We have a customer who runs humanoid robots in its own warehouses and repairs them itself. They need a rotary joint actuator with its motor control built in, 2,000 a year. Their technicians should be able to replace burnt electronics or worn drive parts on a workshop bench, and not scrap the whole joint.

It has to give 28 N m continuously at 20 rpm, peak at 57 N m, survive 95 N m for a moment when the robot stumbles, and reach 40 rpm. The supply is the robot's 48 V bus, which takes braking energy back. The link loads the output with up to 1,500 N in any direction and 72 N m of bending. No play you can feel on reversal. With power cut it must stay put under 45 N m, and it must know its output angle at switch-on without moving. An 11 mm cable bundle runs through the middle. Keep it within 80 mm across, 85 mm long over its own connectors, and 950 g. It works indoors, dry, at 0 to 40 °C, in cardboard dust, and no grease may get out.

The links exist already. The fixed one has a 58 H7 bore and twelve M3 screws on a 64 mm circle. The moving one sits 15 mm ahead of that face, locates on 48 mm, and has eight M5 screws on a 30 mm circle and four 3 mm pins on a 33 mm circle. The harness brings XT30 power plugs and small GH plugs for EtherCAT, CAN FD and a two-channel 24 V stop, each in and out. We have turning, milling, grinding, sheet metal and moulding in house, and regular suppliers for castings, forgings, gears, heat treatment, plating, rubber, springs, windings and assembled boards.

**Design reasoning**

**How much gear, and which kind**

28 N m at 20 rpm is only 59 W, so torque in a small diameter is the problem, not power. A frameless motor with a 58 x 10 mm stator gives 0.49 N m continuously from a 38 mm bore. If I fill the 80 mm limit with a 48 mm bore, the same stack gives about 0.49 x (48/38)² = 0.78 N m. Direct drive would then need some 360 mm of stack, so it needs a gear.

A planetary gear has to pass the cables through its sun. That makes the sun at least 18 mm, and inside 80 mm the ring is at most about 68 mm, so a stage gives 1 + 68/18 = 4.8. Three stages make 100 to 1, each with its own play. A strain wave gear does it in one stage, with many teeth in mesh and an open middle. I buy a size 20 short-cup set.

At 100 to 1, with 70% gear efficiency, the rated load takes 28/100/0.7 = 0.40 N m of the motor's 0.49. At 50 to 1 it would take 0.80 and overheat. Speed sets the other limit. At 0.49 N m for 4 A rms, 4,000 rpm makes about 42 V of back-EMF between lines; a ratio of 160 would make 67 V on a 48 V bus. So 200 teeth run in 202. The 57 N m peak takes about 0.81 N m, or 6.6 A rms, and the drive can give 8.5. That could push the gear to 57 x 8.5/6.6 = 73 N m, so the drive's software must cap the current.

**Carrying the link**

Two thin ball bearings 10 mm apart would each see 7.2 kN from the bending alone. One crossed roller bearing on a 50 mm roller circle takes it in a 4.6 mm wide race. Its equivalent static load is 1,500 + 2 x 72,000/50 = 4.4 kN against 11 kN. Its outer ring is also the mounting flange, with the 58 mm pilot and the M3 threads, so link loads never enter the aluminium motor housing.

Torque passes by friction. Eight M4 screws at 4.5 N m clamp the cup with 45 kN at a 12.5 mm radius. Bare steel holds 95 N m at a friction of 0.17, which leaves nothing over the stumble load, and only 84 at the 0.15 I use for the other joints, so a 0.1 mm diamond-coated shim goes under the cup and raises it to about 315 N m. A clamp ring spreads the screw heads' load.

**Fitting it in the length**

I stack output bearing, gear, motor, brake, encoders and boards, and nest what I can. The front rotor bearing reaches into the front coil ends, and the rear one inside the brake. The body comes to 68 mm.

The gear pushes the rotor either way with up to about 95 N. A spring washer of 25 N would not hold that, so a threaded cap clamps the front bearing in its plate. The washer only preloads the two bearings. The wave generator is pressed on the shaft and has four M2.5 puller holes. With it off, the plate and front bearing come away too.

**Holding still without power**

A brake on the output would need 45/(2 x 0.2 x 0.025) = 4.5 kN of spring force. On the rotor, four springs totalling 74 N do it: 74 x 2 x 0.2 x 0.01725 m = 0.51 N m, or 51 N m at the output. A pin dropping into a wheel would be smaller, but would stop a fast rotor dead and send the shock into the gear.

The disc floats on a hexagon of the shaft between armature and counter plate, so spring force stays out of the bearings. A coil lifts the armature by 0.15 mm. I estimate its pull at 155 N, to be tested.

**Bringing the output angle to the rear**

An encoder at the front would need wires past the gear. Instead a steel tube, pressed in the output flange, runs back through the hollow rotor. It shields the 11 mm bundle from a shaft turning at 4,000 rpm and carries a magnet ring at its rear end. The rotor's ring lies around it in the same plane, so one board reads both. Each ring has tracks of 32 and 31 pole pairs and is absolute within a turn. Two opposed chips read the output ring, and their mean cancels its sideways shift when the output bearing tilts. Six turned pieces set the output ring's 0.4 mm sensing gap, so I hold their faces to ±0.03 mm.

**Materials and making**

Nearly every piece is round with close seats. At 2,000 a year I turn them from bar and tube; castings would still need every seat turned. Housing, carrier and cover are 6061. The front plate, which has a fine thread, is 7075. Shaft, tube and output flange are 42CrMo4, because they have ground seats, seal tracks or highly loaded threads. The brake's flux path is mild steel; its counter plate is 303, which carries no flux. The stator is shrunk into the warmed housing, at least 0.07 mm tight. At 100 °C the aluminium outgrows it by about 0.05 mm, so it still grips.

**Electronics and leads**

The drive board carries the outside sockets and six transistors, which press a 2 mm silicone pad into the 1.5 mm gap under the cover. The control board lies below it and faces the magnet rings. Motor and brake leads pass a flat on the brake and loop in a notch of the carrier. They end in two latching plugs, so the drive board can be folded out and unplugged. Either stop channel removes torque and drops the brake in hardware.

**Assembly and repair**

The stator goes in first. The rotor, complete with front plate and wave generator, follows on a mandrel that keeps magnets off teeth. Then come the brake unit on its carrier, the gear module with eight M3 screws, the encoder hubs, the boards and the cover.

Four screws open the cover and four more release both boards. For a gear, the technician also unscrews the output encoder hub and, with the joint off its link, the eight M3 screws. A new wave generator needs a puller and a small press. Encoders are recalibrated afterwards.

**Check against the brief**

- 28 N m at 20 rpm: met on torque at 70% efficiency. Cold grease and seal drag must not take that below 28/100/0.49 = 57%, which is to be measured at 0 °C; winding temperature at 40 °C ambient is to be tested.
- 57 N m peak: motor and drive suffice; the gear supplier is to confirm it.
- 95 N m: the joints hold. Cup 315 N m, link screws about 160, mounting screws 154, gear ring 145, at 0.15 friction except for the shim. The gear's teeth are to be confirmed.
- 40 rpm: met at light load on a full 48 V. Only 6 V remain above back-EMF, so full torque at that speed is not promised.
- Braking energy: the bridge returns it to the bus through the soft-start switch and fuse; to be tested at full speed.
- 1,500 N and 72 N m: met; the bearing is rated for 91 N m.
- Play: to be tested.
- Holding 45 N m: 51 by calculation at a friction of 0.2; to be tested.
- Angle at switch-on: met by the encoder principle; accuracy under tilt is to be tested.
- Cable bundle: met for size, 13 mm bore. A bare edge of the control board in that bore could rub through a 48 V lead, which could short and burn. So the cover's sleeve runs on through a 15.2 mm hole in the board and ends 0.5 mm short of the turning encoder hub, and the edges of both are rounded where the cables rub. Chafing is still to be tested.
- Size: met, 70 mm across and 74.6 mm long over the power plugs.
- Mass: met, 0.83 to 0.86 kg estimated.
- Grease: three lip seals and two O-rings; to be tested.
- Dust: the gear is closed. Open connector windows would let dust fall on the boards, so a 1 mm silicone seal, glued under the cover, grips the sockets and power plugs by 0.1 mm a side. A sleeve that stopped at the control board would leave a 1.4 mm gap in the bore; this one leaves 0.5 mm, which is still open to the boards and magnet rings. Four tapped holes for a cable guard also go through the cover to the drive board. Until a guard is fitted, each needs an M1.6 x 2 set screw, which the model doesn't have yet. This is my weakest point, and it needs a dust test. If dust gets past, the sleeve and hub must overlap.
- Links and harness: met, with a 58 h7 pilot and twelve M3 on 64 mm, a 48 h7 pilot 15 mm ahead, eight M5 on 30 mm, four 3 mm holes on 33 mm, and two sockets for each kind of plug.
- Stop circuit: to be tested.
- Bench repair: met for boards and gear, with the puller and press. The brake comes out on its carrier, after both encoder hubs. The shrunk-in stator is replaced with its housing.

Two more points stay open. The tube has no rear bearing, and its encoder hub runs 0.3 mm clear of the rotor's bore. The output bearing's tilt at 72 N m must stay well under 0.3/48 = 6 mrad; its supplier is to give it. There is no end stop, so the robot must provide one, or overtravel would twist its cables. I have yet to ask the customer whether it does.

design.py (build123d, millimetres) builds the pieces and their assembly, and ends with product, the parts list, where each made piece names the folder of its shop programs. Its other words: bodies: what moves as one, the first standing still; joins: how the copies of a body hold; joints: a tree, each at 0 in the pose drawn; after: joints that move first; stops: copies that meet at the end of a range; couples: gears, screws, belts and cables; springs: their two ends; cables: drawn only; order: each copy with the way it comes from, and how far; show: about six seconds of the product at work; stands: false if it is held, hung or bolted down; mounted: what a wall, door or bench holds; part_of: the larger machine; yearly: how many are made in a year; spec: the ratings, loads, sizes and flows of such a product; drives: what moves each axis; tools: tool points with their payload; unit: two parts of one bought reducer or screw; tolerances: datums, sizes and fits that matter, by piece. Part 1 of 2:

FILE: design.py
"""Hollow-shaft humanoid joint actuator, size 20, 100 to 1, with holding brake and built-in drive.

Each piece stands on the z axis, with +z toward the rear (connector) face; seen from there, x is right and y is up.
A turned contour is a list of corners (diameter, z) or (diameter, z, chamfer); a negative chamfer is a radius.
"""
import math

from build123d import *


# ---------------------------------------------------------------- envelope, and stations from the output face
LENGTH = 68
FLANGE_D = 70
BODY_D = 66
BORE = 13
BARREL_Z = 2  # front face of the output bearing
MOUNT_Z = 15  # mounting face
SPLINE_Z = 20.7  # flange of the circular spline
PLATE_Z = 23.4
HOUSING_Z = 26
COVER_Z = 58
EDGE = 0.2  # broken edge
LEAD_IN = 0.3  # chamfer of pilots and seats
RIM_CHAMFER = 0.4
PILOT_PLAY = 0.02  # comes off the spigot
CLOSE_PLAY = 0.01  # the same, on the short pilots that centre the wave generator and the encoder rings; fine turned to ISO 286 H6/h6
PRESS, PRESS_BAND = 0.03, [0, 0.012]  # interference of press fits, and the limits of their ground seats
SHRINK, SHRINK_BAND = 0.1, [-0.02, 0]  # of the h7 stator in its housing, which is warmed to 150 C to take it, and the bore's limits; it still grips at 120 C
BOND = 0.04  # play of bonded seats
K5 = 0.006  # bearing journals, ISO 286 k5
H6 = 0.008  # bearing seats, ISO 286 H6: the thin rings keep their clearance
FACE_LIMIT = 0.03  # plus or minus, on the faces that set the encoders' gap

# ---------------------------------------------------------------- screws (ISO 4762, class 12.9)
# Torques in N m: M5 9, M4 4.5, M3 1.6, M2.5 1.1 (0.8 into aluminium), M2 0.4, M1.6 0.15; bearing cap 3, encoder hubs 0.5.
PITCH = {1.6: 0.35, 2: 0.4, 2.5: 0.45, 3: 0.5, 4: 0.7, 5: 0.8}
CLEARANCE = {1.6: 1.8, 2: 2.2, 2.5: 2.7, 3: 3.2, 4: 4.3}  # ISO 273 fine, M1.6 medium
HEAD_D = {1.6: 3, 2: 3.8, 2.5: 4.5, 3: 5.5, 4: 7}
HEX_KEY = {1.6: 1.5, 2: 1.5, 2.5: 2, 3: 2.5, 4: 3}
COUNTERBORE = {1.6: 3.3, 2: 4.1, 2.5: 4.7}
DRILL_POINT = 140
TAP_RUN_OUT = 1.6  # pitches of core hole under a blind thread
FINE_PITCH, CAP_PITCH = 0.5, 0.35  # encoder hubs, and bearing cap (DIN 13); as ring nuts they engage about four turns
PIN_D, PIN_L, PIN_HOLE = 2, 6, 2.02  # ISO 2338 m6, and the reamed hole that it is bonded in


def spaced(count, first=0):
    return [first + k * 360 / count for k in range(count)]


def polar(diameter, angles):
    return [(diameter / 2 * math.cos(math.radians(a)), diameter / 2 * math.sin(math.radians(a))) for a in angles]


RIM_PCD = 64
GEAR_ANGLES = spaced(4)  # M2.5, circular spline to output bearing
PLATE_ANGLES = spaced(4, 45)  # M2.5, front plate to housing
JOIN_ANGLES = sorted(spaced(4, 30) + spaced(4, 60))  # M3, gear module to motor module
MOUNT_ANGLES = spaced(12, 15)  # M3 for the robot's link
HEAD_SLOT_W = 5  # each ring clears the screw heads of the other
JOIN_SLOT_W, JOIN_SLOT_DEPTH = 5.8, 3.5
REAR_PCD = 58
COVER_ANGLES = spaced(4, 45)
GUARD_ANGLES = [35, 145, 215, 325]  # small holes beside the cover screws
COVER_SCREW_XY = polar(REAR_PCD, COVER_ANGLES)
GUARD_XY = polar(REAR_PCD, GUARD_ANGLES)

# ---------------------------------------------------------------- output flange and centre tube
OUTPUT_D, OUTPUT_BRIM = 48, 4  # h7 pilot for the next link, and the seal's track
OUTPUT_HUB_D, OUTPUT_T = 37, 8.3
CUP_BORE, CUP_SPIGOT_L = 18, 2.9
FRICTION_SHIM_T = 0.1  # with it the flexspline's screws hold 315 N m, without it 95
CUP_Z = OUTPUT_T + FRICTION_SHIM_T
SPIGOT_END = OUTPUT_T + CUP_SPIGOT_L
OUTPUT_XY = polar(30, spaced(8, 22.5))  # M5 for the next link; they hold 160 N m by friction
LINK_DOWEL_XY, LINK_DOWEL_D = polar(33, spaced(4, 45)), 3  # H7, for the link's ISO 8734 pins, which clock it and bear 180 N m
CUP_SCREW_XY = polar(25, spaced(8))
RACE_SCREW_XY = polar(41.5, spaced(12))
M5_DEPTH, M4_DEPTH = 5.5, 5.5
RACE_SCREW_SEAT = 2.6
TUBE_Z = 0.2  # its head lies under the output face
TUBE_D, TUBE_L, TUBE_THREAD_L = 15, 53.2, 4.2
SHANK_D, SHANK_END = 15.3, 48  # ground with the press seat; it centres the encoder hub
TUBE_HEAD_D, TUBE_HEAD_L = 18.5, 1.2
TUBE_SEAT_D, TUBE_SEAT_END = 16.5, OUTPUT_T - TUBE_Z  # ends short of the flange's thin spigot
TRACK_D, TRACK_END, TRACK_LEAD_IN = 16, 22, 2  # hardened; larger than the shank, which the seal's lip passes clear

# ---------------------------------------------------------------- crossed roller bearing of a size 20 short-cup gear
BARREL_D = 58  # h7 pilot for the robot's link
ROLLER_PCD, ROLLER_D, ROLLER_L, ROLLERS = 50, 3, 2.8, 48
RACE_W, RACE_GAP = 4.6, 0.8
CUP_ROOM_D = 52
OUTPUT_SEAL = (OUTPUT_D, 54, 2)  # shaft, bore, width
SEAL_OVERSIZE, LIP_GRIP = 0.2, 0.3  # of a seal's rubber jacket in its bore, and of its lip on the shaft
ORING_CORD, ORING_GROOVE_W, ORING_GROOVE_DEPTH = 0.8, 1.1, 0.6

# ---------------------------------------------------------------- strain wave gear, size 20
CUP_TEETH, RING_TEETH = 200, 202  # module 0.25
RATIO = CUP_TEETH // (RING_TEETH - CUP_TEETH)
MESH_D, TOOTH_H = 51, 0.28  # the cup flexes into mesh, so each row of teeth is drawn only up to this circle
TOOTH_W = 5.5
SPLINE_PILOT_D, SPLINE_PILOT_L = 56, 4.2
CUP_L, CUP_WALL, CUP_CORNER = 13.6, 0.3, 1
CUP_BOSS_D, CUP_BOSS_T, DIAPHRAGM_Z = 32, 1.8, 0.8
CAM_LONG, CAM_SHORT = 36.1, 35.1  # the set's own wave generator, hardened and ground true to its bore
CAM_Z, CAM_W, CAM_BORE, CAM_COLLAR_D, CAM_COLLAR_T = 16.5, 5.1, 24, 37.6, 0.6
CAM_NOSE_D, CAM_NOSE_L = 26.4, 0.8  # its hub is the rotor seal's track, and this taper opens the lip
PULLER_XY = polar(30, spaced(4, 45))  # M2.5; with the cam drawn off, plate, seal and front bearing come away
FLEX_SECTION, FLEX_W, FLEX_RING_T, FLEX_BALL_D, FLEX_BALLS = 6.75, 6, 1.6, 4, 23
CUP_INSIDE_D = CAM_LONG + 2 * FLEX_SECTION + PILOT_PLAY  # drawn round, at the cam's long axis
CLAMP_T = 1.8

# ---------------------------------------------------------------- frameless motor, 12 slots and 10 poles
STATOR_D, STATOR_BORE, STACK, STACK_Z = 58, 38, 10, 31
SLOTS, YOKE_T, POLE_W, SHOE_T, SLOT_MOUTH = 12, 2.7, 4.2, 1, 2
WINDING_T, WINDING_DEPTH, LINK_RING_T = 2.7, 5.1, 0.6
AIR_GAP, POLES, MAGNET_T, MAGNET_GAP, ROTOR_BORE = 0.4, 10, 2.3, 1.4, 27
WINDING_END_Z = STACK_Z + STACK + WINDING_T + LINK_RING_T / 2

# ---------------------------------------------------------------- rotor shaft, its bearings and seals
FRONT_BEARING = (25, 32, 4)  # 6705: bore, outside, width
REAR_BEARING = (20, 27, 4)  # 6704
BEARING_RING_T = 1.15
ROTOR_SEAL = (27, 33, 2.5)
TUBE_SEAL = (TRACK_D, 22, 3)
SHAFT_Z, SHAFT_L, SHAFT_BORE = 18, 36.3, 17.5
HOLLOW_D, HOLLOW_L, TUBE_SEAL_FLOOR = 21, 26, 3.2  # wider bore under the motor
FRONT_BEARING_Z, REAR_BEARING_Z, JOURNAL_LEAD_IN, JOURNAL_SETBACK = 26.1, 45.9, 0.5, 0.1
COLLAR_D, COLLAR_L, HEX_FLATS, HEX_L = 30, 4.5, 27.5, 2.5  # stops the magnet ring; its hexagon drives the brake disc
REAR_JOURNAL_L, RELIEF_W, RELIEF_D = 5.2, 0.9, 19.3  # the journal runs on behind the bearing and centres the encoder hub
WAVE_SPRING_D, WAVE_SPRING_BORE, WAVE_SPRING_T, WAVE_SPRING_H = 26.6, 23.4, 0.3, 1  # 2.2 high when free
CAP_D, CAP_L, CAP_LIP_T, CAP_FLATS, CAP_FLATS_L = 38, 3.3, 0.5, 37, 1.5  # clamps the front bearing against the gear's thrust, 95 N at most
CAP_RELIEF_W, CAP_RELIEF_D, BOSS_RELIEF_D = 0.9, 35.2, 34.4
BEARING_PROUD = 0.2  # of its boss, so the cap also clamps a ring that is 0.12 under width (ISO 492)
CAP_Z = FRONT_BEARING_Z + FRONT_BEARING[2] + CAP_LIP_T - CAP_L

# ---------------------------------------------------------------- front plate, housing and rear carrier
PLATE_T = HOUSING_Z - PLATE_Z
PLATE_PILOT_D, PLATE_PILOT_L, PLATE_DISH_D, PLATE_DISH_DEPTH = 54, 1.3, 52, 0.5  # the dish clears cup and cam
PLATE_SPIGOT_D, PLATE_SPIGOT_L, MOUTH_L = 58.2, 1, 4.5  # the stator passes the housing's mouth freely
PLATE_BOSS_D, PLATE_LIP_D, PLATE_LIP_T = 35, 30, 0.8
PLATE_ORING_D = 55
HOUSING_L = COVER_Z - HOUSING_Z
HOUSING_FLANGE_L, HOUSING_FILLET = 7.7, 1
WINDING_ROOM_D, WINDING_ROOM_L, BRAKE_ROOM_D = 55.6, 4, 53
M3_DEPTH, M2_5_DEPTH, M2_DEPTH, M1_6_DEPTH = 5.3, 4.2, 4.7, 4.3
CARRIER_Z, CARRIER_D, CARRIER_WEB, CARRIER_INSIDE_D = 52, 63, 1.5, 46.4
CARRIER_H = COVER_Z - CARRIER_Z
CARRIER_PILOT_L, CARRIER_MOUTH_D = 1.5, 63.1  # the wider mouth leads the carrier in without cocking
CARRIER_LIP_D, CARRIER_LIP_H, CARRIER_BOSS_D = 61.2, 1.5, 30
PILLAR_W, CARRIER_PILLAR_ROOT, COVER_PILLAR_ROOT = 3.6, 1.3, 1.6  # pillars of cover and carrier meet round each cover screw
CARRIER_BORE, BRAKE_SCREW_SEAT = 24, 0.7
BOARD_RELIEF_D, BOARD_RELIEF_DEPTH = 51, 0.8  # clears the tracks and vias under the control board
CARRIER_PCD, CARRIER_SCREW_SEAT, DOWEL_DEPTH = 57, 2, 3.5
CARRIER_SCREW_XY = polar(CARRIER_PCD, spaced(4, 30))
DOWEL_XY = polar(CARRIER_PCD, [0])
LEAD_WAY_W, LEAD_WAY_D, LEAD_WAY_CORNER = 21.6, 48.2, 2.2  # a notch for the leads, open to the rim and walled off from the encoder hub

# ---------------------------------------------------------------- spring-applied brake
# The springs' 74 N clamp a floating disc between armature and counter plate. Its two faces hold 0.51 N m at a friction of only 0.2;
# the gear sends back 0.4 N m at peak load. The coil pulls 155 N across the gap, and still lifts the armature at 0.25.
BRAKE_D, BRAKE_H, BRAKE_FLAT_Y = 52, 5, 23
BRAKE_GAP = 0.15  # gauged at the open rim before the unit goes in; the armature is ground to suit the bonded disc
BRAKE_Z = CARRIER_Z - BRAKE_H
COIL_INSIDE_D, COIL_OUTSIDE_D, COIL_DEPTH, COIL_H, POTTING = 34, 41.5, 3.7, 3.5, 0.2
COIL_SLOT_X, COIL_SLOT_W = -8.9, 4
BRAKE_PCD, POST_ANGLES = 46.8, spaced(3, 30)
SPRING_XY = polar(BRAKE_PCD, spaced(4, 45))
BRAKE_SCREW_XY = polar(BRAKE_PCD, POST_ANGLES)
SPRING_D, SPRING_WIRE, SPRING_COILS, SPRING_FREE, SPRING_HOLE = 3.5, 0.6, 4.5, 6.7, 3.7  # 18.5 N each
SPRING_L = BRAKE_H + BRAKE_GAP
ARMATURE_T, ARMATURE_BORE, POST_PLAY = 1.3, 30.6, 0.25
ARMATURE_Z = BRAKE_Z - BRAKE_GAP - ARMATURE_T
DISC_D, DISC_T, DISC_BORE, HEX_PLAY = 37, 0.5, 30.4, 0.2
LINING_BORE, LINING_T = 32, 0.5
DISC_Z = ARMATURE_Z - LINING_T - DISC_T
COUNTER_D, COUNTER_DISH_D, COUNTER_BORE, COUNTER_T = 39.6, 37.8, 31, 1.5  # it dips in between the stator's coils
WALL_LAND = 0.3  # the cutter stops this short of the turned wall
COUNTER_Z = DISC_Z - LINING_T - COUNTER_T
COUNTER_H = BRAKE_Z - COUNTER_Z
LUG_W, LUG_T, LUG_ROOT, POST_W, POST_H = 7, 1, 2.2, 4, 1.6  # three posts set the gap, guide the armature and take its torque

# ---------------------------------------------------------------- encoders
# Each ring has a master track of 32 pole pairs and a vernier track of 31, and one chip reads both across 0.4 mm.
# Two opposed chips read the output ring: their mean cancels its sideways shift when the output bearing tilts under load.
RING_Z, RING_T, HUB_PLATE_T = 56, 0.6, 0.9
MOTOR_RING, MOTOR_TRACKS = (30, 44), (32.74, 40.74)  # bore and outside; vernier and master track, 2 mm poles for iC-MU200
OUTPUT_RING, OUTPUT_TRACKS = (16, 29), (18.88, 26.08)  # 1.28 mm poles for iC-MU
MOTOR_HUB_Z = REAR_BEARING_Z + REAR_BEARING[2]
NUT_D, NUT_L, NUT_PILOT_L, BELL_D, BELL_BORE, BELL_T = 22.4, 4.8, 1.4, 32, 29.8, 0.8
MOTOR_HUB_D, RING_LIP_H = 45.2, 0.5
WRENCH_XY, WRENCH_D = polar(26, spaced(2)), 2  # for a pin wrench
OUTPUT_HUB_Z, OUTPUT_HUB_L, HUB_NOSE_D, HUB_PILOT_L = 45.7, 10.9, 16.9, 3
HUB_RELIEF_D, HUB_RELIEF_W = 15.2, 1.4
NOTCH_ANGLES, NOTCH_W, NOTCH_R, NOTCH_CORNER = spaced(4, 10), 4, 7.3, 0.8  # spanner notches in the bore

# ---------------------------------------------------------------- rear cover and connectors
COVER_H = LENGTH - COVER_Z
COVER_BORE, COVER_T, COVER_LEDGE_T = 63.1, 1.2, 2.3  # 3.4 and 2.3 of room over the drive board
POCKET_D, POCKET_CORNER = 53, 3.2  # takes the capacitors and all other parts over 1.6 high
HEAT_BOSS_W, HEAT_BOSS_Y, HEAT_BOSS_CORNER = 22, 16.8, 1  # stands into the pocket and cools the transistors
SLEEVE_D, SLEEVE_GAP = 14.6, 0.5  # it runs through both boards and ends this far from the turning encoder hub
COVER_SCREW_SINK = 1.7
SIGNAL_WINDOW, SIGNAL_WINDOW_XY = (22.6, 18), (0, -16.7)
POWER_WINDOW, POWER_XY = (11.6, 11), (-13.6, 3.3)
WINDOW_CORNER = 0.8
SOCKET_SEAL_T, SOCKET_SEAL_LAND, SOCKET_SEAL_GRIP = 1, 1.2, 0.2  # tall parts on the drive board keep clear of its land round the windows
SOCKET_SEAL_LINK, SOCKET_SEAL_LINK_XY = (3, 4), (-9.5, -5)  # joins its two frames into one moulding
LAMP_XY, LAMP_D = polar(REAR_PCD, [23.5])[0], 2.2
LIGHT_PIPE_L, LIGHT_PIPE_COLLAR = 3.4, 3
XT30_W, XT30_L, XT30_H, XT30_PITCH, XT30_SPACING = 5.2, 10.2, 11.2, 5, 5.6  # Amass XT30UPB-M
XT30_WALL, XT30_WELL, XT30_PIN_D, XT30_LEG_D, XT30_LEG_L, XT30_HOLE = 0.55, 6.5, 2, 1.6, 2.5, 1.8
POWER_PLUG_XY = [(POWER_XY[0] + side * XT30_SPACING / 2, POWER_XY[1]) for side in (-1, 1)]
GH_PITCH, GH_W, GH_H, GH_ENDS, GH_WELL = 1.25, 4.25, 4.2, 4.5, 3.2  # JST GH, top entry
SOCKET_SPACING, SOCKET_MARGIN = 5.85, 0.45


def socket_length(ways):
    return (ways - 1) * GH_PITCH + GH_ENDS


def socket_xy(column, row, ways):
    """Row 1 lines up with the window's upper edge, row -1 with its lower."""
    return (column - 1.5) * SOCKET_SPACING, SIGNAL_WINDOW_XY[1] + row * (SIGNAL_WINDOW[1] / 2 - SOCKET_MARGIN - socket_length(ways) / 2)


ETHERCAT_XY = [socket_xy(column, 1, 4) for column in (0, 1)]
CAN_XY = [socket_xy(column, 1, 3) for column in (2, 3)]
STO_XY = [socket_xy(column, -1, 4) for column in (0, 1)]
SERVICE_XY = [socket_xy(column, -1, 5) for column in (2, 3)]

# ---------------------------------------------------------------- boards
BOARD_T, BOARD_GAP, SPACER_D = 1.2, 3, 3.5
CONTROL_D, CONTROL_NOTCH_Y = 60.6, 22
DRIVE_D, BOARD_BORE = 62, 15.2  # both boards pass the cover's sleeve
DRIVE_Z = COVER_Z + BOARD_T + BOARD_GAP
DRIVE_TOP_Z = DRIVE_Z + BOARD_T
BOARD_SCREW_XY = polar(56, spaced(4, 60))
BOARD_NOTCH_W, BOARD_CORNER = 4.4, 1  # passes a pillar
MEZZANINE_XY, MEZZANINE_L, MEZZANINE_W, MEZZANINE_H = (19, -3), 12.1, 3.8, 2.2  # Hirose DF12, 40 ways, 3 mm stack
FET_SIZE, FET_H = 3.3, 1
BRIDGE_X, LOW_SIDE_Y, HIGH_SIDE_Y = (-7, 0, 7), 20, 25.5
FET_XY = [(x, y) for x in BRIDGE_X for y in (HIGH_SIDE_Y, LOW_SIDE_Y)]
PAD_SIZE, PAD_T, PAD_CORNER, PAD_XY = (20, 10), 2, 2, (0, (LOW_SIDE_Y + HIGH_SIDE_Y) / 2)
PAD_RECESS, PAD_RECESS_DEPTH = (PAD_SIZE[0] + 0.5, PAD_SIZE[1] + 0.5), 0.2  # the transistors squeeze the pad by a quarter
LEAD_PITCH, LEAD_SOCKET_ENDS, LEAD_SOCKET_DEPTH, LEAD_SOCKET_H, LEAD_SOCKET_WALL = 2, 6, 7.7, 2, 0.3  # Molex Pico-Lock 2.0
MOTOR_WAYS, MOTOR_SOCKET_XY = 8, (0, 14.8)  # thermistor, U U V V W W, thermistor
BRAKE_WAYS, BRAKE_SOCKET_XY = 2, (-16.3, 13.4)
LEAD_PLUG_ENDS, LEAD_PLUG_IN, LEAD_PLUG_OUT, LEAD_PLUG_PLAY = 3, 5, 1, 0.04
LATCH_T, LATCH_ROOT, LATCH_BARB, LATCH_RAMP, LATCH_Y = 0.5, 0.7, 0.35, 1, -0.6  # an arm on each side of the plug
LEAD_KEY_X, LEAD_KEY_W = 0.8, 0.6
PHASE_WIRE_D, THIN_WIRE_D, LEAD_BEND, LOOP_ANGLE = 1, 0.8, 3.3, 72  # thin-wall FEP; the service loop holds 7 mm of slack
LEAD_Y, COIL_LEAD_Y, COIL_LEAD_SPACING = 24.9, 23.8, 1.4  # where the leads pass the brake's flat


def contacts(ways, middle=0):
    return [middle + (k - (ways - 1) / 2) * LEAD_PITCH for k in range(ways)]


# ---------------------------------------------------------------- turned contours, each from the front end to the rear end
OUTPUT_OUTSIDE = [
    (OUTPUT_D, 0, RIM_CHAMFER), (OUTPUT_D, OUTPUT_BRIM, LEAD_IN), (OUTPUT_HUB_D - PILOT_PLAY, OUTPUT_BRIM),
    (OUTPUT_HUB_D - PILOT_PLAY, OUTPUT_T, LEAD_IN), (CUP_BORE - PILOT_PLAY, OUTPUT_T), (CUP_BORE - PILOT_PLAY, SPIGOT_END, LEAD_IN)]
OUTPUT_INSIDE = [
    (TUBE_HEAD_D + 0.2, 0, EDGE), (TUBE_HEAD_D + 0.2, TUBE_Z + TUBE_HEAD_L), (TUBE_SEAT_D, TUBE_Z + TUBE_HEAD_L, LEAD_IN), (TUBE_SEAT_D, SPIGOT_END, EDGE)]
TUBE_OUTSIDE = [
    (TUBE_HEAD_D, 0, EDGE), (TUBE_HEAD_D, TUBE_HEAD_L, EDGE), (TUBE_SEAT_D + PRESS, TUBE_HEAD_L), (TUBE_SEAT_D + PRESS, TUBE_SEAT_END),
    (TRACK_D, TUBE_SEAT_END + 1), (TRACK_D, TRACK_END), (SHANK_D, TRACK_END + TRACK_LEAD_IN), (SHANK_D, SHANK_END),
    (TUBE_D, SHANK_END + LEAD_IN), (TUBE_D, TUBE_L, LEAD_IN)]
TUBE_INSIDE = [(BORE, 0, -0.8), (BORE, TUBE_L, EDGE)]  # the mouth is rounded for the robot's cables
CLAMP_OUTSIDE = [(CUP_BOSS_D, 0, -0.5), (CUP_BOSS_D, CLAMP_T, EDGE)]  # rounded where the diaphragm flexes
CLAMP_INSIDE = [(CUP_BORE + 0.1, 0, LEAD_IN), (CUP_BORE + 0.1, CLAMP_T, EDGE)]

FRONT_JOURNAL = (FRONT_BEARING_Z + JOURNAL_SETBACK - SHAFT_Z, FRONT_BEARING_Z + FRONT_BEARING[2] - SHAFT_Z)
COLLAR = (STACK_Z + STACK - SHAFT_Z, STACK_Z + STACK + COLLAR_L - SHAFT_Z)
REAR_JOURNAL = (REAR_BEARING_Z - SHAFT_Z, REAR_BEARING_Z - SHAFT_Z + REAR_JOURNAL_L)
REAR_SHOULDER_D = REAR_BEARING[0] + 2 * BEARING_RING_T
SHAFT_OUTSIDE = [
    (CAM_BORE + PRESS, 0, LEAD_IN), (CAM_BORE + PRESS, FRONT_JOURNAL[0]), (FRONT_BEARING[0] + K5, FRONT_JOURNAL[0] + JOURNAL_LEAD_IN), (FRONT_BEARING[0] + K5, FRONT_JOURNAL[1]),
    (ROTOR_BORE - BOND, FRONT_JOURNAL[1], EDGE), (ROTOR_BORE - BOND, COLLAR[0]), (COLLAR_D, COLLAR[0], EDGE), (COLLAR_D, COLLAR[1], LEAD_IN),
    (REAR_SHOULDER_D, COLLAR[1]), (REAR_SHOULDER_D, REAR_JOURNAL[0]), (REAR_BEARING[0] + K5, REAR_JOURNAL[0]), (REAR_BEARING[0] + K5, REAR_JOURNAL[1]),
    (RELIEF_D, REAR_JOURNAL[1]), (RELIEF_D, REAR_JOURNAL[1] + RELIEF_W), (REAR_BEARING[0], REAR_JOURNAL[1] + RELIEF_W), (REAR_BEARING[0], SHAFT_L, LEAD_IN)]
SHAFT_INSIDE = [
    (TUBE_SEAL[1], 0, LEAD_IN), (TUBE_SEAL[1], TUBE_SEAL_FLOOR), (HOLLOW_D, TUBE_SEAL_FLOOR), (HOLLOW_D, HOLLOW_L, -0.5),
    (SHAFT_BORE, HOLLOW_L, EDGE), (SHAFT_BORE, SHAFT_L, EDGE)]

PLATE_BEARING_SEAT = FRONT_BEARING_Z - PLATE_Z
PLATE_END = PLATE_BEARING_SEAT + FRONT_BEARING[2] - BEARING_PROUD
BOSS_RELIEF = (PLATE_T + PLATE_SPIGOT_L, PLATE_T + PLATE_SPIGOT_L + CAP_RELIEF_W)
PLATE_DISH = PLATE_DISH_DEPTH - PLATE_PILOT_L
PLATE_OUTSIDE = [
    (PLATE_PILOT_D - CLOSE_PLAY, -PLATE_PILOT_L, EDGE), (PLATE_PILOT_D - CLOSE_PLAY, 0), (FLANGE_D, 0, EDGE), (FLANGE_D, PLATE_T, EDGE),
    (PLATE_SPIGOT_D - CLOSE_PLAY, PLATE_T), (PLATE_SPIGOT_D - CLOSE_PLAY, PLATE_T + PLATE_SPIGOT_L, EDGE),
    (BOSS_RELIEF_D, BOSS_RELIEF[0]), (BOSS_RELIEF_D, BOSS_RELIEF[1]), (PLATE_BOSS_D, BOSS_RELIEF[1]), (PLATE_BOSS_D, PLATE_END, EDGE)]
PLATE_INSIDE = [
    (PLATE_DISH_D, -PLATE_PILOT_L), (PLATE_DISH_D, PLATE_DISH), (ROTOR_SEAL[1], PLATE_DISH, LEAD_IN), (ROTOR_SEAL[1], PLATE_BEARING_SEAT - PLATE_LIP_T),
    (PLATE_LIP_D, PLATE_BEARING_SEAT - PLATE_LIP_T), (PLATE_LIP_D, PLATE_BEARING_SEAT),
    (FRONT_BEARING[1] + H6, PLATE_BEARING_SEAT), (FRONT_BEARING[1] + H6, PLATE_END, LEAD_IN)]
CAP_RELIEF = (CAP_L - CAP_LIP_T - CAP_RELIEF_W, CAP_L - CAP_LIP_T)
CAP_OUTSIDE = [(CAP_D, 0, EDGE), (CAP_D, CAP_L, EDGE)]
CAP_INSIDE = [
    (PLATE_BOSS_D, 0), (PLATE_BOSS_D, CAP_RELIEF[0]), (CAP_RELIEF_D, CAP_RELIEF[0]), (CAP_RELIEF_D, CAP_RELIEF[1]), (PLATE_LIP_D, CAP_RELIEF[1]), (PLATE_LIP_D, CAP_L)]

STATOR_SHOULDER = STACK_Z + STACK - HOUSING_Z
HOUSING_LEDGE = CARRIER_Z - HOUSING_Z
HOUSING_OUTSIDE = [(FLANGE_D, 0, EDGE), (FLANGE_D, HOUSING_FLANGE_L, RIM_CHAMFER), (BODY_D, HOUSING_FLANGE_L, -HOUSING_FILLET), (BODY_D, HOUSING_L, 0.1)]
HOUSING_INSIDE = [
    (PLATE_SPIGOT_D, 0, EDGE), (PLATE_SPIGOT_D, MOUTH_L - 1), (STATOR_D - SHRINK, MOUTH_L), (STATOR_D - SHRINK, STATOR_SHOULDER), (WINDING_ROOM_D, STATOR_SHOULDER, EDGE),
    (WINDING_ROOM_D, STATOR_SHOULDER + WINDING_ROOM_L, -0.5), (BRAKE_ROOM_D, STATOR_SHOULDER + WINDING_ROOM_L, EDGE),
    (BRAKE_ROOM_D, HOUSING_LEDGE, LEAD_IN), (CARRIER_D, HOUSING_LEDGE), (CARRIER_D, HOUSING_LEDGE + CARRIER_PILOT_L),
    (CARRIER_MOUTH_D, HOUSING_LEDGE + CARRIER_PILOT_L + 1), (CARRIER_MOUTH_D, HOUSING_L, LEAD_IN)]

CARRIER_FRONT = REAR_BEARING_Z - CARRIER_Z
WAVE_SPRING_SEAT = CARRIER_FRONT + REAR_BEARING[2] + WAVE_SPRING_H
CARRIER_OUTSIDE = [
    (CARRIER_BOSS_D - PILOT_PLAY, CARRIER_FRONT, LEAD_IN), (CARRIER_BOSS_D - PILOT_PLAY, 0),
    (CARRIER_D - CLOSE_PLAY, 0, LEAD_IN), (CARRIER_D - CLOSE_PLAY, CARRIER_H + CARRIER_LIP_H, LEAD_IN)]
CARRIER_INSIDE = [
    (REAR_BEARING[1] + H6, CARRIER_FRONT, LEAD_IN), (REAR_BEARING[1] + H6, WAVE_SPRING_SEAT), (CARRIER_BORE, WAVE_SPRING_SEAT),  # the outer ring slides
    (CARRIER_BORE, CARRIER_WEB, EDGE), (CARRIER_INSIDE_D, CARRIER_WEB), (CARRIER_INSIDE_D, CARRIER_H - BOARD_RELIEF_DEPTH),
    (BOARD_RELIEF_D, CARRIER_H - BOARD_RELIEF_DEPTH), (BOARD_RELIEF_D, CARRIER_H + CARRIER_LIP_H)]

BRAKE_OUTSIDE = [(BRAKE_D, 0, EDGE), (BRAKE_D, BRAKE_H, EDGE)]
BRAKE_INSIDE = [(CARRIER_BOSS_D, 0, EDGE), (CARRIER_BOSS_D, BRAKE_H, LEAD_IN)]
LUG_FRONT = COUNTER_H - POST_H - LUG_T
COUNTER_OUTSIDE = [(COUNTER_D, 0, EDGE), (COUNTER_D, LUG_FRONT), (BRAKE_D, LUG_FRONT, EDGE), (BRAKE_D, COUNTER_H, EDGE)]
COUNTER_INSIDE = [(COUNTER_BORE, 0, LEAD_IN), (COUNTER_BORE, COUNTER_T, EDGE), (COUNTER_DISH_D, COUNTER_T), (COUNTER_DISH_D, COUNTER_H)]

MOTOR_RING_SEAT = RING_Z - MOTOR_HUB_Z
MOTOR_HUB_L = MOTOR_RING_SEAT + RING_LIP_H
NUT_PILOT_D = REAR_BEARING[0] + K5 + CLOSE_PLAY
MOTOR_HUB_OUTSIDE = [
    (NUT_D, 0, EDGE), (NUT_D, NUT_L - BELL_T), (BELL_D, NUT_L - BELL_T, EDGE), (BELL_D, MOTOR_RING_SEAT - HUB_PLATE_T),
    (MOTOR_HUB_D, MOTOR_RING_SEAT - HUB_PLATE_T, EDGE), (MOTOR_HUB_D, MOTOR_HUB_L)]
MOTOR_HUB_INSIDE = [
    (NUT_PILOT_D, 0, EDGE), (NUT_PILOT_D, NUT_PILOT_L), (REAR_BEARING[0], NUT_PILOT_L), (REAR_BEARING[0], NUT_L), (BELL_BORE, NUT_L), (BELL_BORE, MOTOR_RING_SEAT),
    (MOTOR_RING[1] + BOND, MOTOR_RING_SEAT), (MOTOR_RING[1] + BOND, MOTOR_HUB_L, EDGE)]
OUTPUT_RING_SEAT = RING_Z - OUTPUT_HUB_Z
HUB_SHOULDER = TUBE_Z + TUBE_L - OUTPUT_HUB_Z
OUTPUT_HUB_OUTSIDE = [
    (HUB_NOSE_D, 0, EDGE), (HUB_NOSE_D, OUTPUT_RING_SEAT - HUB_PLATE_T), (OUTPUT_RING[1], OUTPUT_RING_SEAT - HUB_PLATE_T, EDGE), (OUTPUT_RING[1], OUTPUT_RING_SEAT),
    (OUTPUT_RING[0] - BOND, OUTPUT_RING_SEAT), (OUTPUT_RING[0] - BOND, OUTPUT_HUB_L, EDGE)]
OUTPUT_HUB_INSIDE = [
    (SHANK_D + CLOSE_PLAY, 0, EDGE), (SHANK_D + CLOSE_PLAY, HUB_PILOT_L), (TUBE_D, HUB_PILOT_L), (TUBE_D, HUB_SHOULDER - HUB_RELIEF_W),
    (HUB_RELIEF_D, HUB_SHOULDER - HUB_RELIEF_W), (HUB_RELIEF_D, HUB_SHOULDER), (BORE, HUB_SHOULDER), (BORE, OUTPUT_HUB_L, -RIM_CHAMFER)]  # rounded for the robot's cables

COVER_OUTSIDE = [(BODY_D, 0, 0.1), (BODY_D, COVER_H, RIM_CHAMFER)]
COVER_INSIDE = [(BORE, 0), (BORE, COVER_H, -RIM_CHAMFER)]  # both mouths are rounded for the robot's cables
SLEEVE_END = OUTPUT_HUB_Z + OUTPUT_HUB_L + SLEEVE_GAP - COVER_Z
SLEEVE_OUTSIDE = [(SLEEVE_D, SLEEVE_END, EDGE), (SLEEVE_D, CARRIER_LIP_H)]
SLEEVE_INSIDE = [(BORE, SLEEVE_END, -RIM_CHAMFER), (BORE, CARRIER_LIP_H)]

STANDING = (Align.CENTER, Align.CENTER, Align.MIN)
HANGING = (Align.CENTER, Align.CENTER, Align.MAX)


# ================================================================ sketches and tools shared by the pieces
def section(outside, inside):
    """Half section between two contours, with its chamfers and radii, ready to revolve about z."""
    corners = outside + inside[::-1]
    with BuildSketch() as sketch:
        Polygon(*[(d / 2, z) for d, z, *_ in corners], align=None)
        for d, z, size in (corner for corner in corners if len(corner) == 3):
            vertex = sketch.vertices().sort_by_distance((d / 2, z))[0]
            chamfer(vertex, size) if size > 0 else fillet(vertex, -size)
    return Plane.XZ * sketch.sketch


def ring_section(bore, outside, width, edge=EDGE):
    return section([(outside, 0, edge), (outside, width, edge)], [(bore, 0, edge), (bore, width, edge)])


def point_length(d):
    return d / 2 / math.tan(math.radians(DRILL_POINT / 2))


def blind_hole(d, depth, core, core_depth):
    """Cutter for a tapped or reamed hole that runs down from z = 0, with its drilled core and point."""
    with BuildPart() as hole:
        with BuildSketch(Plane.XZ):
            Polygon((0, 0), (0, -core_depth - point_length(core)), (core / 2, -core_depth), (core / 2, -depth), (d / 2, -depth), (d / 2, 0), align=None)
        revolve(axis=Axis.Z)
    return hole.part


def tapped_hole(m, depth):
    return blind_hole(m, depth, m - PITCH[m], depth + TAP_RUN_OUT * PITCH[m])


def from_rear(points, z):
    return Locations(*[(x, y, z) for x, y in points])


def from_front(points, z):
    return Locations(*[Location((x, y, z), (180, 0, 0)) for x, y in points])


def rim_slots(pcd, angles, width):
    """Slots that start round on a bolt circle and run out through the rim."""
    with BuildSketch() as sketch:
        for angle in angles:
            with Locations(Rot(0, 0, angle) * Pos(pcd / 2 + width, 0)):
                SlotCenterToCenter(2 * width, width)
    return sketch.sketch


def notched_disc(d, width, corner):
    """A disc with a notch at each cover screw."""
    with BuildSketch() as sketch:
        Circle(d / 2)
        add(rim_slots(REAR_PCD, COVER_ANGLES, width), mode=Mode.SUBTRACT)
        fillet([v for v in sketch.vertices() if math.hypot(v.X, v.Y) > d / 2 - 0.01 and abs(v.Y) > width], corner)
    return sketch.sketch


def cover_pocket():
    with BuildSketch() as sketch:
        Circle(POCKET_D / 2)
        with Locations((0, HEAT_BOSS_Y)):
            RectangleRounded(HEAT_BOSS_W, POCKET_D, HEAT_BOSS_CORNER, align=(Align.CENTER, Align.MIN), mode=Mode.SUBTRACT)
        fillet(sketch.vertices().group_by(Axis.Y)[-1], POCKET_CORNER)
        with Locations(SIGNAL_WINDOW_XY):  # room for the socket seal
            RectangleRounded(*[side + 2 * SOCKET_SEAL_LAND + 0.5 for side in SIGNAL_WINDOW], WINDOW_CORNER + SOCKET_SEAL_LAND)
    return sketch.sketch


def lead_way():
    with BuildSketch() as sketch:
        Rectangle(LEAD_WAY_W, BODY_D / 2, align=(Align.CENTER, Align.MIN))
        Circle(LEAD_WAY_D / 2, mode=Mode.SUBTRACT)
        fillet(sketch.vertices().group_by(Axis.Y)[0], LEAD_WAY_CORNER)
    return sketch.sketch


def lugged_ring():
    """The counter plate's outline; its lugs run out past the rim."""
    with BuildSketch() as sketch:
        Circle(COUNTER_D / 2 + WALL_LAND)
        with PolarLocations(COUNTER_D / 2, len(POST_ANGLES), POST_ANGLES[0]):
            Rectangle(BRAKE_D - COUNTER_D + 2, LUG_W)
        fillet([v for v in sketch.vertices() if math.hypot(v.X, v.Y) < BRAKE_D / 2], LUG_ROOT)
    return sketch.sketch


def teeth(count, root_d, tip_d):
    """The face inside a row of fine teeth."""
    pitch = 360 / count
    flank = [(root_d, -0.4), (tip_d, -0.2), (tip_d, 0.2), (root_d, 0.4)]
    with BuildSketch() as sketch:
        Polygon(*[polar(d, [(k + part) * pitch])[0] for k in range(count) for d, part in flank], align=None)
    return sketch.sketch


def cam_oval(offset=0):
    """The cam's outline, or a curve parallel to it."""
    with BuildSketch() as sketch:
        Ellipse(CAM_LONG / 2 + offset, CAM_SHORT / 2 + offset)
    return sketch.sketch


# ================================================================ made pieces
def make_rear_cover():
    with BuildPart() as cover:
        revolve(section(COVER_OUTSIDE, COVER_INSIDE), Axis.Z)
        Cylinder(COVER_BORE / 2, CARRIER_LIP_H, align=STANDING, mode=Mode.SUBTRACT)  # register on the carrier's lip
        chamfer(cover.edges().group_by(Axis.Z)[0].filter_by(lambda edge: abs(edge.radius - COVER_BORE / 2) < 0.01), LEAD_IN)
        with BuildSketch():  # room for the boards, between the pillars and the sleeve that guards the robot's cables
            add(notched_disc(COVER_BORE, PILLAR_W, COVER_PILLAR_ROOT))
            Circle(SLEEVE_D / 2, mode=Mode.SUBTRACT)
        extrude(amount=COVER_H - COVER_LEDGE_T, mode=Mode.SUBTRACT)
        with BuildSketch():
            add(cover_pocket())
            Circle(SLEEVE_D / 2, mode=Mode.SUBTRACT)
        extrude(amount=COVER_H - COVER_T, mode=Mode.SUBTRACT)
        with BuildSketch(Plane.XY.offset(COVER_H - COVER_LEDGE_T)):  # locates the thermal pad
            with Locations(PAD_XY):
                RectangleRounded(*PAD_RECESS, PAD_CORNER)
        extrude(amount=PAD_RECESS_DEPTH, mode=Mode.SUBTRACT)
        with BuildSketch(Plane.XY.offset(COVER_H)):
            for size, centre in ((SIGNAL_WINDOW, SIGNAL_WINDOW_XY), (POWER_WINDOW, POWER_XY)):
                with Locations(centre):
                    RectangleRounded(*size, WINDOW_CORNER)
        extrude(amount=-COVER_LEDGE_T, mode=Mode.SUBTRACT)
        windows = [wire for wire in cover.faces().sort_by(Axis.Z)[-1].inner_wires() if len(wire.edges()) > 1]
        chamfer([edge for wire in windows for edge in wire.edges()], LEAD_IN)
        with from_rear(COVER_SCREW_XY, COVER_H):
            CounterBoreHole(CLEARANCE[1.6] / 2, COUNTERBORE[1.6] / 2, COVER_SCREW_SINK)
        with from_rear(GUARD_XY, COVER_H):
            Hole(1.6 / 2)  # tapped M1.6 for a cable guard
        with from_rear([LAMP_XY], COVER_H):
            Hole(LAMP_D / 2)
        revolve(section(SLEEVE_OUTSIDE, SLEEVE_INSIDE), Axis.Z)  # the sleeve's front end, through the control board
    return cover.part


def make_motor_housing():
    with BuildPart() as housing:
        revolve(section(HOUSING_OUTSIDE, HOUSING_INSIDE), Axis.Z)
        with from_front(polar(RIM_PCD, JOIN_ANGLES), 0):
            add(tapped_hole(3, M3_DEPTH), mode=Mode.SUBTRACT)
        with from_front(polar(RIM_PCD, PLATE_ANGLES), 0):
            add(tapped_hole(2.5, M2_5_DEPTH), mode=Mode.SUBTRACT)
        with from_rear(CARRIER_SCREW_XY, HOUSING_LEDGE):
            add(tapped_hole(2, M2_DEPTH), mode=Mode.SUBTRACT)
        with from_rear(DOWEL_XY, HOUSING_LEDGE):
            add(blind_hole(PIN_HOLE, DOWEL_DEPTH, PIN_D - 0.1, DOWEL_DEPTH + 0.6), mode=Mode.SUBTRACT)
    return housing.part


def make_front_plate():
    with BuildPart() as plate:
        revolve(section(PLATE_OUTSIDE, PLATE_INSIDE), Axis.Z)  # M35 x 0.35 on the boss
        extrude(rim_slots(RIM_PCD, GEAR_ANGLES, HEAD_SLOT_W), PLATE_T, mode=Mode.SUBTRACT)
        with BuildSketch():  # O-ring groove
            Circle(PLATE_ORING_D / 2 + ORING_GROOVE_W)
            Circle(PLATE_ORING_D / 2, mode=Mode.SUBTRACT)
        extrude(amount=ORING_GROOVE_DEPTH, mode=Mode.SUBTRACT)
        with Locations(polar(RIM_PCD, JOIN_ANGLES)):
            Hole(CLEARANCE[3] / 2)
        with Locations(polar(RIM_PCD, PLATE_ANGLES)):
            Hole(CLEARANCE[2.5] / 2)
    return plate.part


def make_bearing_cap():
    with BuildPart() as cap:
        revolve(section(CAP_OUTSIDE, CAP_INSIDE), Axis.Z)  # M35 x 0.35 inside
        with Locations((0, 0, CAP_L)), GridLocations(0, CAP_FLATS + CAP_D, 1, 2):  # spanner flats
            Box(CAP_D, CAP_D, CAP_FLATS_L, align=HANGING, mode=Mode.SUBTRACT)
    return cap.part


def make_rear_carrier():
    with BuildPart() as carrier:
        revolve(section(CARRIER_OUTSIDE, CARRIER_INSIDE), Axis.Z)
        with BuildSketch(Plane.XY.offset(CARRIER_H)):  # seat of the control board, between the pillars
            add(notched_disc(CARRIER_LIP_D, PILLAR_W, CARRIER_PILLAR_ROOT))
        extrude(amount=CARRIER_LIP_H, mode=Mode.SUBTRACT)
        chamfer(carrier.faces().sort_by(Axis.Z)[-1].inner_wires()[0].edges(), EDGE)
        extrude(lead_way(), CARRIER_H + CARRIER_LIP_H, mode=Mode.SUBTRACT)
        with from_rear(CARRIER_SCREW_XY, CARRIER_H):
            CounterBoreHole(CLEARANCE[2] / 2, COUNTERBORE[2] / 2, CARRIER_H - CARRIER_SCREW_SEAT)
        with from_rear(BRAKE_SCREW_XY, CARRIER_H):
            CounterBoreHole(CLEARANCE[2] / 2, COUNTERBORE[2] / 2, CARRIER_H - BRAKE_SCREW_SEAT)
        with Locations(DOWEL_XY):
            Hole((PIN_D + 0.05) / 2)
        with from_rear(COVER_SCREW_XY, CARRIER_H + CARRIER_LIP_H):
            add(tapped_hole(1.6, M1_6_DEPTH), mode=Mode.SUBTRACT)
        with from_rear(BOARD_SCREW_XY, CARRIER_H):
            add(tapped_hole(1.6, M1_6_DEPTH), mode=Mode.SUBTRACT)
    return carrier.part


def make_rotor_shaft():
    flat, top = HEX_FLATS / 2, COLLAR[1]
    with BuildPart() as shaft:
        revolve(section(SHAFT_OUTSIDE, SHAFT_INSIDE), Axis.Z)  # M20 x 0.5 at the rear end
        for angle in spaced(6):  # the flats, each with its lead-in
            with BuildSketch(Plane.XZ.rotated((0, 0, angle))):
                Polygon((flat, top - HEX_L), (COLLAR_D, top - HEX_L), (COLLAR_D, top), (flat - LEAD_IN, top), (flat, top - LEAD_IN), align=None)
            extrude(amount=COLLAR_D / 2, both=True, mode=Mode.SUBTRACT)
    return shaft.part


def make_output_flange():
    with BuildPart() as flange:
        revolve(section(OUTPUT_OUTSIDE, OUTPUT_INSIDE), Axis.Z)
        with from_front(OUTPUT_XY, 0):
            add(tapped_hole(5, M5_DEPTH), mode=Mode.SUBTRACT)
        with from_front(LINK_DOWEL_XY, 0):
            add(blind_hole(LINK_DOWEL_D, DOWEL_DEPTH, LINK_DOWEL_D - 0.1, DOWEL_DEPTH + 0.6), mode=Mode.SUBTRACT)
        with from_rear(CUP_SCREW_XY, OUTPUT_T):
            add(tapped_hole(4, M4_DEPTH), mode=Mode.SUBTRACT)
        with from_front(RACE_SCREW_XY, 0):
            CounterBoreHole(CLEARANCE[2.5] / 2, COUNTERBORE[2.5] / 2, RACE_SCREW_SEAT)
    return flange.part


def make_centre_tube():
    with BuildPart() as tube:
        revolve(section(TUBE_OUTSIDE, TUBE_INSIDE), Axis.Z)  # M15 x 0.5 at the rear end
    return tube.part


def make_clamp_ring():
    with BuildPart() as ring:
        revolve(section(CLAMP_OUTSIDE, CLAMP_INSIDE), Axis.Z)
        with Locations(CUP_SCREW_XY):
            Hole(CLEARANCE[4] / 2)
    return ring.part


def make_brake_body():
    with BuildPart() as body:
        revolve(section(BRAKE_OUTSIDE, BRAKE_INSIDE), Axis.Z)
        split(bisect_by=Plane.XZ.offset(-BRAKE_FLAT_Y))  # the leads pass over this flat
        with BuildSketch():  # coil groove, and the slot for the coil's leads
            Circle(COIL_OUTSIDE_D / 2)
            with Locations((COIL_SLOT_X, 0)):
                Rectangle(COIL_SLOT_W, BRAKE_D / 2, align=(Align.CENTER, Align.MIN))
            Circle(COIL_INSIDE_D / 2, mode=Mode.SUBTRACT)
        extrude(amount=COIL_DEPTH, mode=Mode.SUBTRACT)
        with Locations(SPRING_XY):
            Hole(SPRING_HOLE / 2)
        with Locations(BRAKE_SCREW_XY):
            Hole(CLEARANCE[2] / 2)
    return body.part


def make_brake_counter_plate():  # of a steel that carries no flux
    with BuildPart() as plate:
        revolve(section(COUNTER_OUTSIDE, COUNTER_INSIDE), Axis.Z)
        with BuildSketch(Plane.XY.offset(LUG_FRONT)):  # the bays between the lugs
            Circle(BRAKE_D)
            add(lugged_ring(), mode=Mode.SUBTRACT)
        extrude(amount=COUNTER_H, mode=Mode.SUBTRACT)
        with BuildSketch(Plane.XY.offset(COUNTER_H)):  # room for the armature, between the posts
            Circle(BRAKE_D)
            add(rim_slots(BRAKE_PCD, POST_ANGLES, POST_W), mode=Mode.SUBTRACT)
        extrude(amount=-POST_H, mode=Mode.SUBTRACT)
        with Locations(BRAKE_SCREW_XY):
            Hole(2 / 2)  # tapped M2
    return plate.part


def make_brake_armature():
    with BuildPart() as armature:
        with BuildSketch():
            Circle(BRAKE_D / 2)
            split(bisect_by=Plane.XZ.offset(-BRAKE_FLAT_Y))  # the leads pass over this flat
            add(rim_slots(BRAKE_PCD, POST_ANGLES, POST_W + POST_PLAY), mode=Mode.SUBTRACT)
        extrude(amount=ARMATURE_T)
        Hole(ARMATURE_BORE / 2)
    return armature.part


def make_brake_disc():  # floats on the shaft's hexagon, and passes over the rear bearing
    with BuildPart() as disc:
        Cylinder(DISC_D / 2, DISC_T, align=STANDING)
        with BuildSketch():
            RegularPolygon((HEX_FLATS + HEX_PLAY) / 2, 6, major_radius=False, rotation=30)
            Circle(DISC_BORE / 2, mode=Mode.INTERSECT)
        extrude(amount=DISC_T, mode=Mode.SUBTRACT)
    return disc.part


def make_brake_lining():
    with BuildPart() as lining:
        Cylinder(DISC_D / 2, LINING_T, align=STANDING)
        Hole(LINING_BORE / 2)
    return lining.part


def make_brake_spring():
    with BuildPart() as spring:
        Cylinder(SPRING_D / 2, SPRING_L, align=STANDING)
        Hole(SPRING_D / 2 - SPRING_WIRE)
    return spring.part


def make_motor_encoder_hub():  # also the nut that clamps the rear bearing
    with BuildPart() as hub:
        revolve(section(MOTOR_HUB_OUTSIDE, MOTOR_HUB_INSIDE), Axis.Z)  # M20 x 0.5 inside
        with Locations(WRENCH_XY):
            Hole(WRENCH_D / 2)
    return hub.part


def make_output_encoder_hub():
    with BuildPart() as hub:
        revolve(section(OUTPUT_HUB_OUTSIDE, OUTPUT_HUB_INSIDE), Axis.Z)  # M15 x 0.5 inside
        with BuildSketch(Plane.XY.offset(HUB_SHOULDER)) as notches:
            Circle(BORE / 2 - 0.02)  # lies free in the bore, and lets the notches' edges be rounded
            for angle in NOTCH_ANGLES[:2]:
                RectangleRounded(2 * NOTCH_R, NOTCH_W, NOTCH_CORNER, rotation=angle)
            fillet([v for v in notches.vertices() if math.hypot(v.X, v.Y) < BORE / 2], EDGE)
        extrude(amount=OUTPUT_HUB_L, mode=Mode.SUBTRACT)
    return hub.part

def make_control_board():
    with BuildPart() as board:
        with BuildSketch():
            add(notched_disc(CONTROL_D, BOARD_NOTCH_W, BOARD_CORNER))
            with Locations((0, CONTROL_NOTCH_Y)):  # passes the leads
                RectangleRounded(LEAD_WAY_W, CONTROL_D, BOARD_CORNER, align=(Align.CENTER, Align.MIN), mode=Mode.SUBTRACT)
        extrude(amount=BOARD_T)
        Hole(BOARD_BORE / 2)
        with Locations(BOARD_SCREW_XY):
            Hole(CLEARANCE[1.6] / 2)
    return board.part


def make_drive_board():
    with BuildPart() as board:
        extrude(notched_disc(DRIVE_D, BOARD_NOTCH_W, BOARD_CORNER), BOARD_T)
        Hole(BOARD_BORE / 2)
        with Locations(BOARD_SCREW_XY):
            Hole(CLEARANCE[1.6] / 2)
        with Locations(POWER_PLUG_XY), GridLocations(0, XT30_PITCH, 1, 2):
            Hole(XT30_HOLE / 2)
    return board.part


def make_thermal_pad():
    with BuildPart() as pad:
        with BuildSketch():
            RectangleRounded(*PAD_SIZE, PAD_CORNER)
        extrude(amount=PAD_T)
    return pad.part


def make_socket_seal():  # closes the cover's windows round the sockets and power plugs
    with BuildPart() as seal:
        with BuildSketch():
            for size, centre in ((SIGNAL_WINDOW, SIGNAL_WINDOW_XY), (POWER_WINDOW, POWER_XY)):
                with Locations(centre):
                    RectangleRounded(*[side + 2 * SOCKET_SEAL_LAND for side in size], WINDOW_CORNER + SOCKET_SEAL_LAND)
            with Locations(SOCKET_SEAL_LINK_XY):
                Rectangle(*SOCKET_SEAL_LINK)
            Circle(SLEEVE_D / 2 + 0.1, mode=Mode.SUBTRACT)
            for ways, step, points in ((4, 1, ETHERCAT_XY + STO_XY), (3, 1, CAN_XY), (5, 0, SERVICE_XY)):  # latched sockets are stepped at both ends
                length = socket_length(ways) - SOCKET_SEAL_GRIP
                with Locations(points):
                    Rectangle(GH_W - SOCKET_SEAL_GRIP, length - step, mode=Mode.SUBTRACT)
                if step:
                    with Locations([(x + GH_W / 4, y) for x, y in points]):
                        Rectangle(GH_W / 2 - SOCKET_SEAL_GRIP, length, mode=Mode.SUBTRACT)
            width, length = XT30_W - SOCKET_SEAL_GRIP, XT30_L - SOCKET_SEAL_GRIP
            with Locations(POWER_PLUG_XY):  # with the corners of the plugs' shells
                RectangleRounded(width, length, 2.2, mode=Mode.SUBTRACT)
                RectangleRounded(width, length / 2, 0.7, align=(Align.CENTER, Align.MIN), mode=Mode.SUBTRACT)
        extrude(amount=SOCKET_SEAL_T)
    return seal.part


# ================================================================ bought pieces
def make_circular_spline():
    flange_t, recess = PLATE_Z - SPLINE_Z, PLATE_Z - SPLINE_Z - PLATE_PILOT_L - 0.1
    outside = [(SPLINE_PILOT_D - PILOT_PLAY, -SPLINE_PILOT_L, LEAD_IN), (SPLINE_PILOT_D - PILOT_PLAY, 0), (FLANGE_D, 0, LEAD_IN), (FLANGE_D, flange_t, EDGE)]
    inside = [(CUP_INSIDE_D, -SPLINE_PILOT_L), (CUP_INSIDE_D, recess), (PLATE_PILOT_D, recess), (PLATE_PILOT_D, flange_t, EDGE)]
    with BuildPart() as ring:
        revolve(section(outside, inside), Axis.Z)
        extrude(teeth(RING_TEETH, MESH_D + PILOT_PLAY, MESH_D + 2 * TOOTH_H), SPLINE_PILOT_L, both=True, mode=Mode.SUBTRACT)
        extrude(rim_slots(RIM_PCD, PLATE_ANGLES, HEAD_SLOT_W), flange_t, mode=Mode.SUBTRACT)
        with Locations(polar(RIM_PCD, JOIN_ANGLES)):
            Hole(CLEARANCE[3] / 2)
        with Locations(polar(RIM_PCD, GEAR_ANGLES)):
            Hole(CLEARANCE[2.5] / 2)
    return ring.part


def make_flexspline():
    shell_d = CUP_INSIDE_D + 2 * CUP_WALL
    outside = [(CUP_BOSS_D, 0, EDGE), (CUP_BOSS_D, DIAPHRAGM_Z, -0.5), (shell_d, DIAPHRAGM_Z, -CUP_CORNER - CUP_WALL), (shell_d, CUP_L)]
    inside = [(CUP_BORE, 0, LEAD_IN), (CUP_BORE, CUP_BOSS_T), (CUP_BOSS_D, CUP_BOSS_T), (CUP_BOSS_D, DIAPHRAGM_Z + CUP_WALL, -0.5),
              (CUP_INSIDE_D, DIAPHRAGM_Z + CUP_WALL, -CUP_CORNER), (CUP_INSIDE_D, CUP_L)]
    with BuildPart() as cup:
        revolve(section(outside, inside), Axis.Z)
        with BuildSketch(Plane.XY.offset(CUP_L - TOOTH_W)):
            add(teeth(CUP_TEETH, MESH_D - 2 * TOOTH_H, MESH_D - PILOT_PLAY))
            Circle(CUP_INSIDE_D / 2, mode=Mode.SUBTRACT)
        extrude(amount=TOOTH_W)
        with Locations(CUP_SCREW_XY):
            Hole(CLEARANCE[4] / 2)
    return cup.part


def make_friction_shim():
    with BuildPart() as shim:
        Cylinder(CUP_BOSS_D / 2, FRICTION_SHIM_T, align=STANDING)
        Hole((CUP_BORE + 0.2) / 2)
        with Locations(CUP_SCREW_XY):
            Hole(CLEARANCE[4] / 2)
    return shim.part


def make_wave_generator():
    back, length = CAM_W + CAM_COLLAR_T, FRONT_BEARING_Z - CAM_Z
    outside = [(CAM_COLLAR_D, 0), (CAM_COLLAR_D, back, EDGE), (ROTOR_SEAL[0], back, -EDGE), (ROTOR_SEAL[0], length - CAM_NOSE_L), (CAM_NOSE_D, length)]
    with BuildPart() as cam:
        revolve(section(outside, [(CAM_BORE, 0, EDGE), (CAM_BORE, length, LEAD_IN)]), Axis.Z)
        with BuildSketch():
            Circle(CAM_COLLAR_D)
            add(cam_oval(), mode=Mode.SUBTRACT)
        extrude(amount=CAM_W, mode=Mode.SUBTRACT)
        with Locations(PULLER_XY):
            Hole(2.5 / 2)
    return cam.part


def make_flexible_bearing():  # as it sits on the cam
    middle = FLEX_SECTION / 2
    with BuildPart() as bearing:
        for inner, outer, height in ((-PRESS / 2, FLEX_RING_T, FLEX_W), (FLEX_SECTION - FLEX_RING_T, FLEX_SECTION, FLEX_W), (middle - 0.7, middle + 0.7, 1.4)):  # rings, cage
            with BuildSketch(Plane.XY.offset((FLEX_W - height) / 2)):
                add(cam_oval(outer))
                add(cam_oval(inner), mode=Mode.SUBTRACT)
            extrude(amount=height)
        centres = [((CAM_LONG / 2 + middle) * x, (CAM_SHORT / 2 + middle) * y) for x, y in polar(2, spaced(FLEX_BALLS, 4))]
        with from_rear(centres, FLEX_W / 2):
            Sphere(FLEX_BALL_D / 2)
    return bearing.part
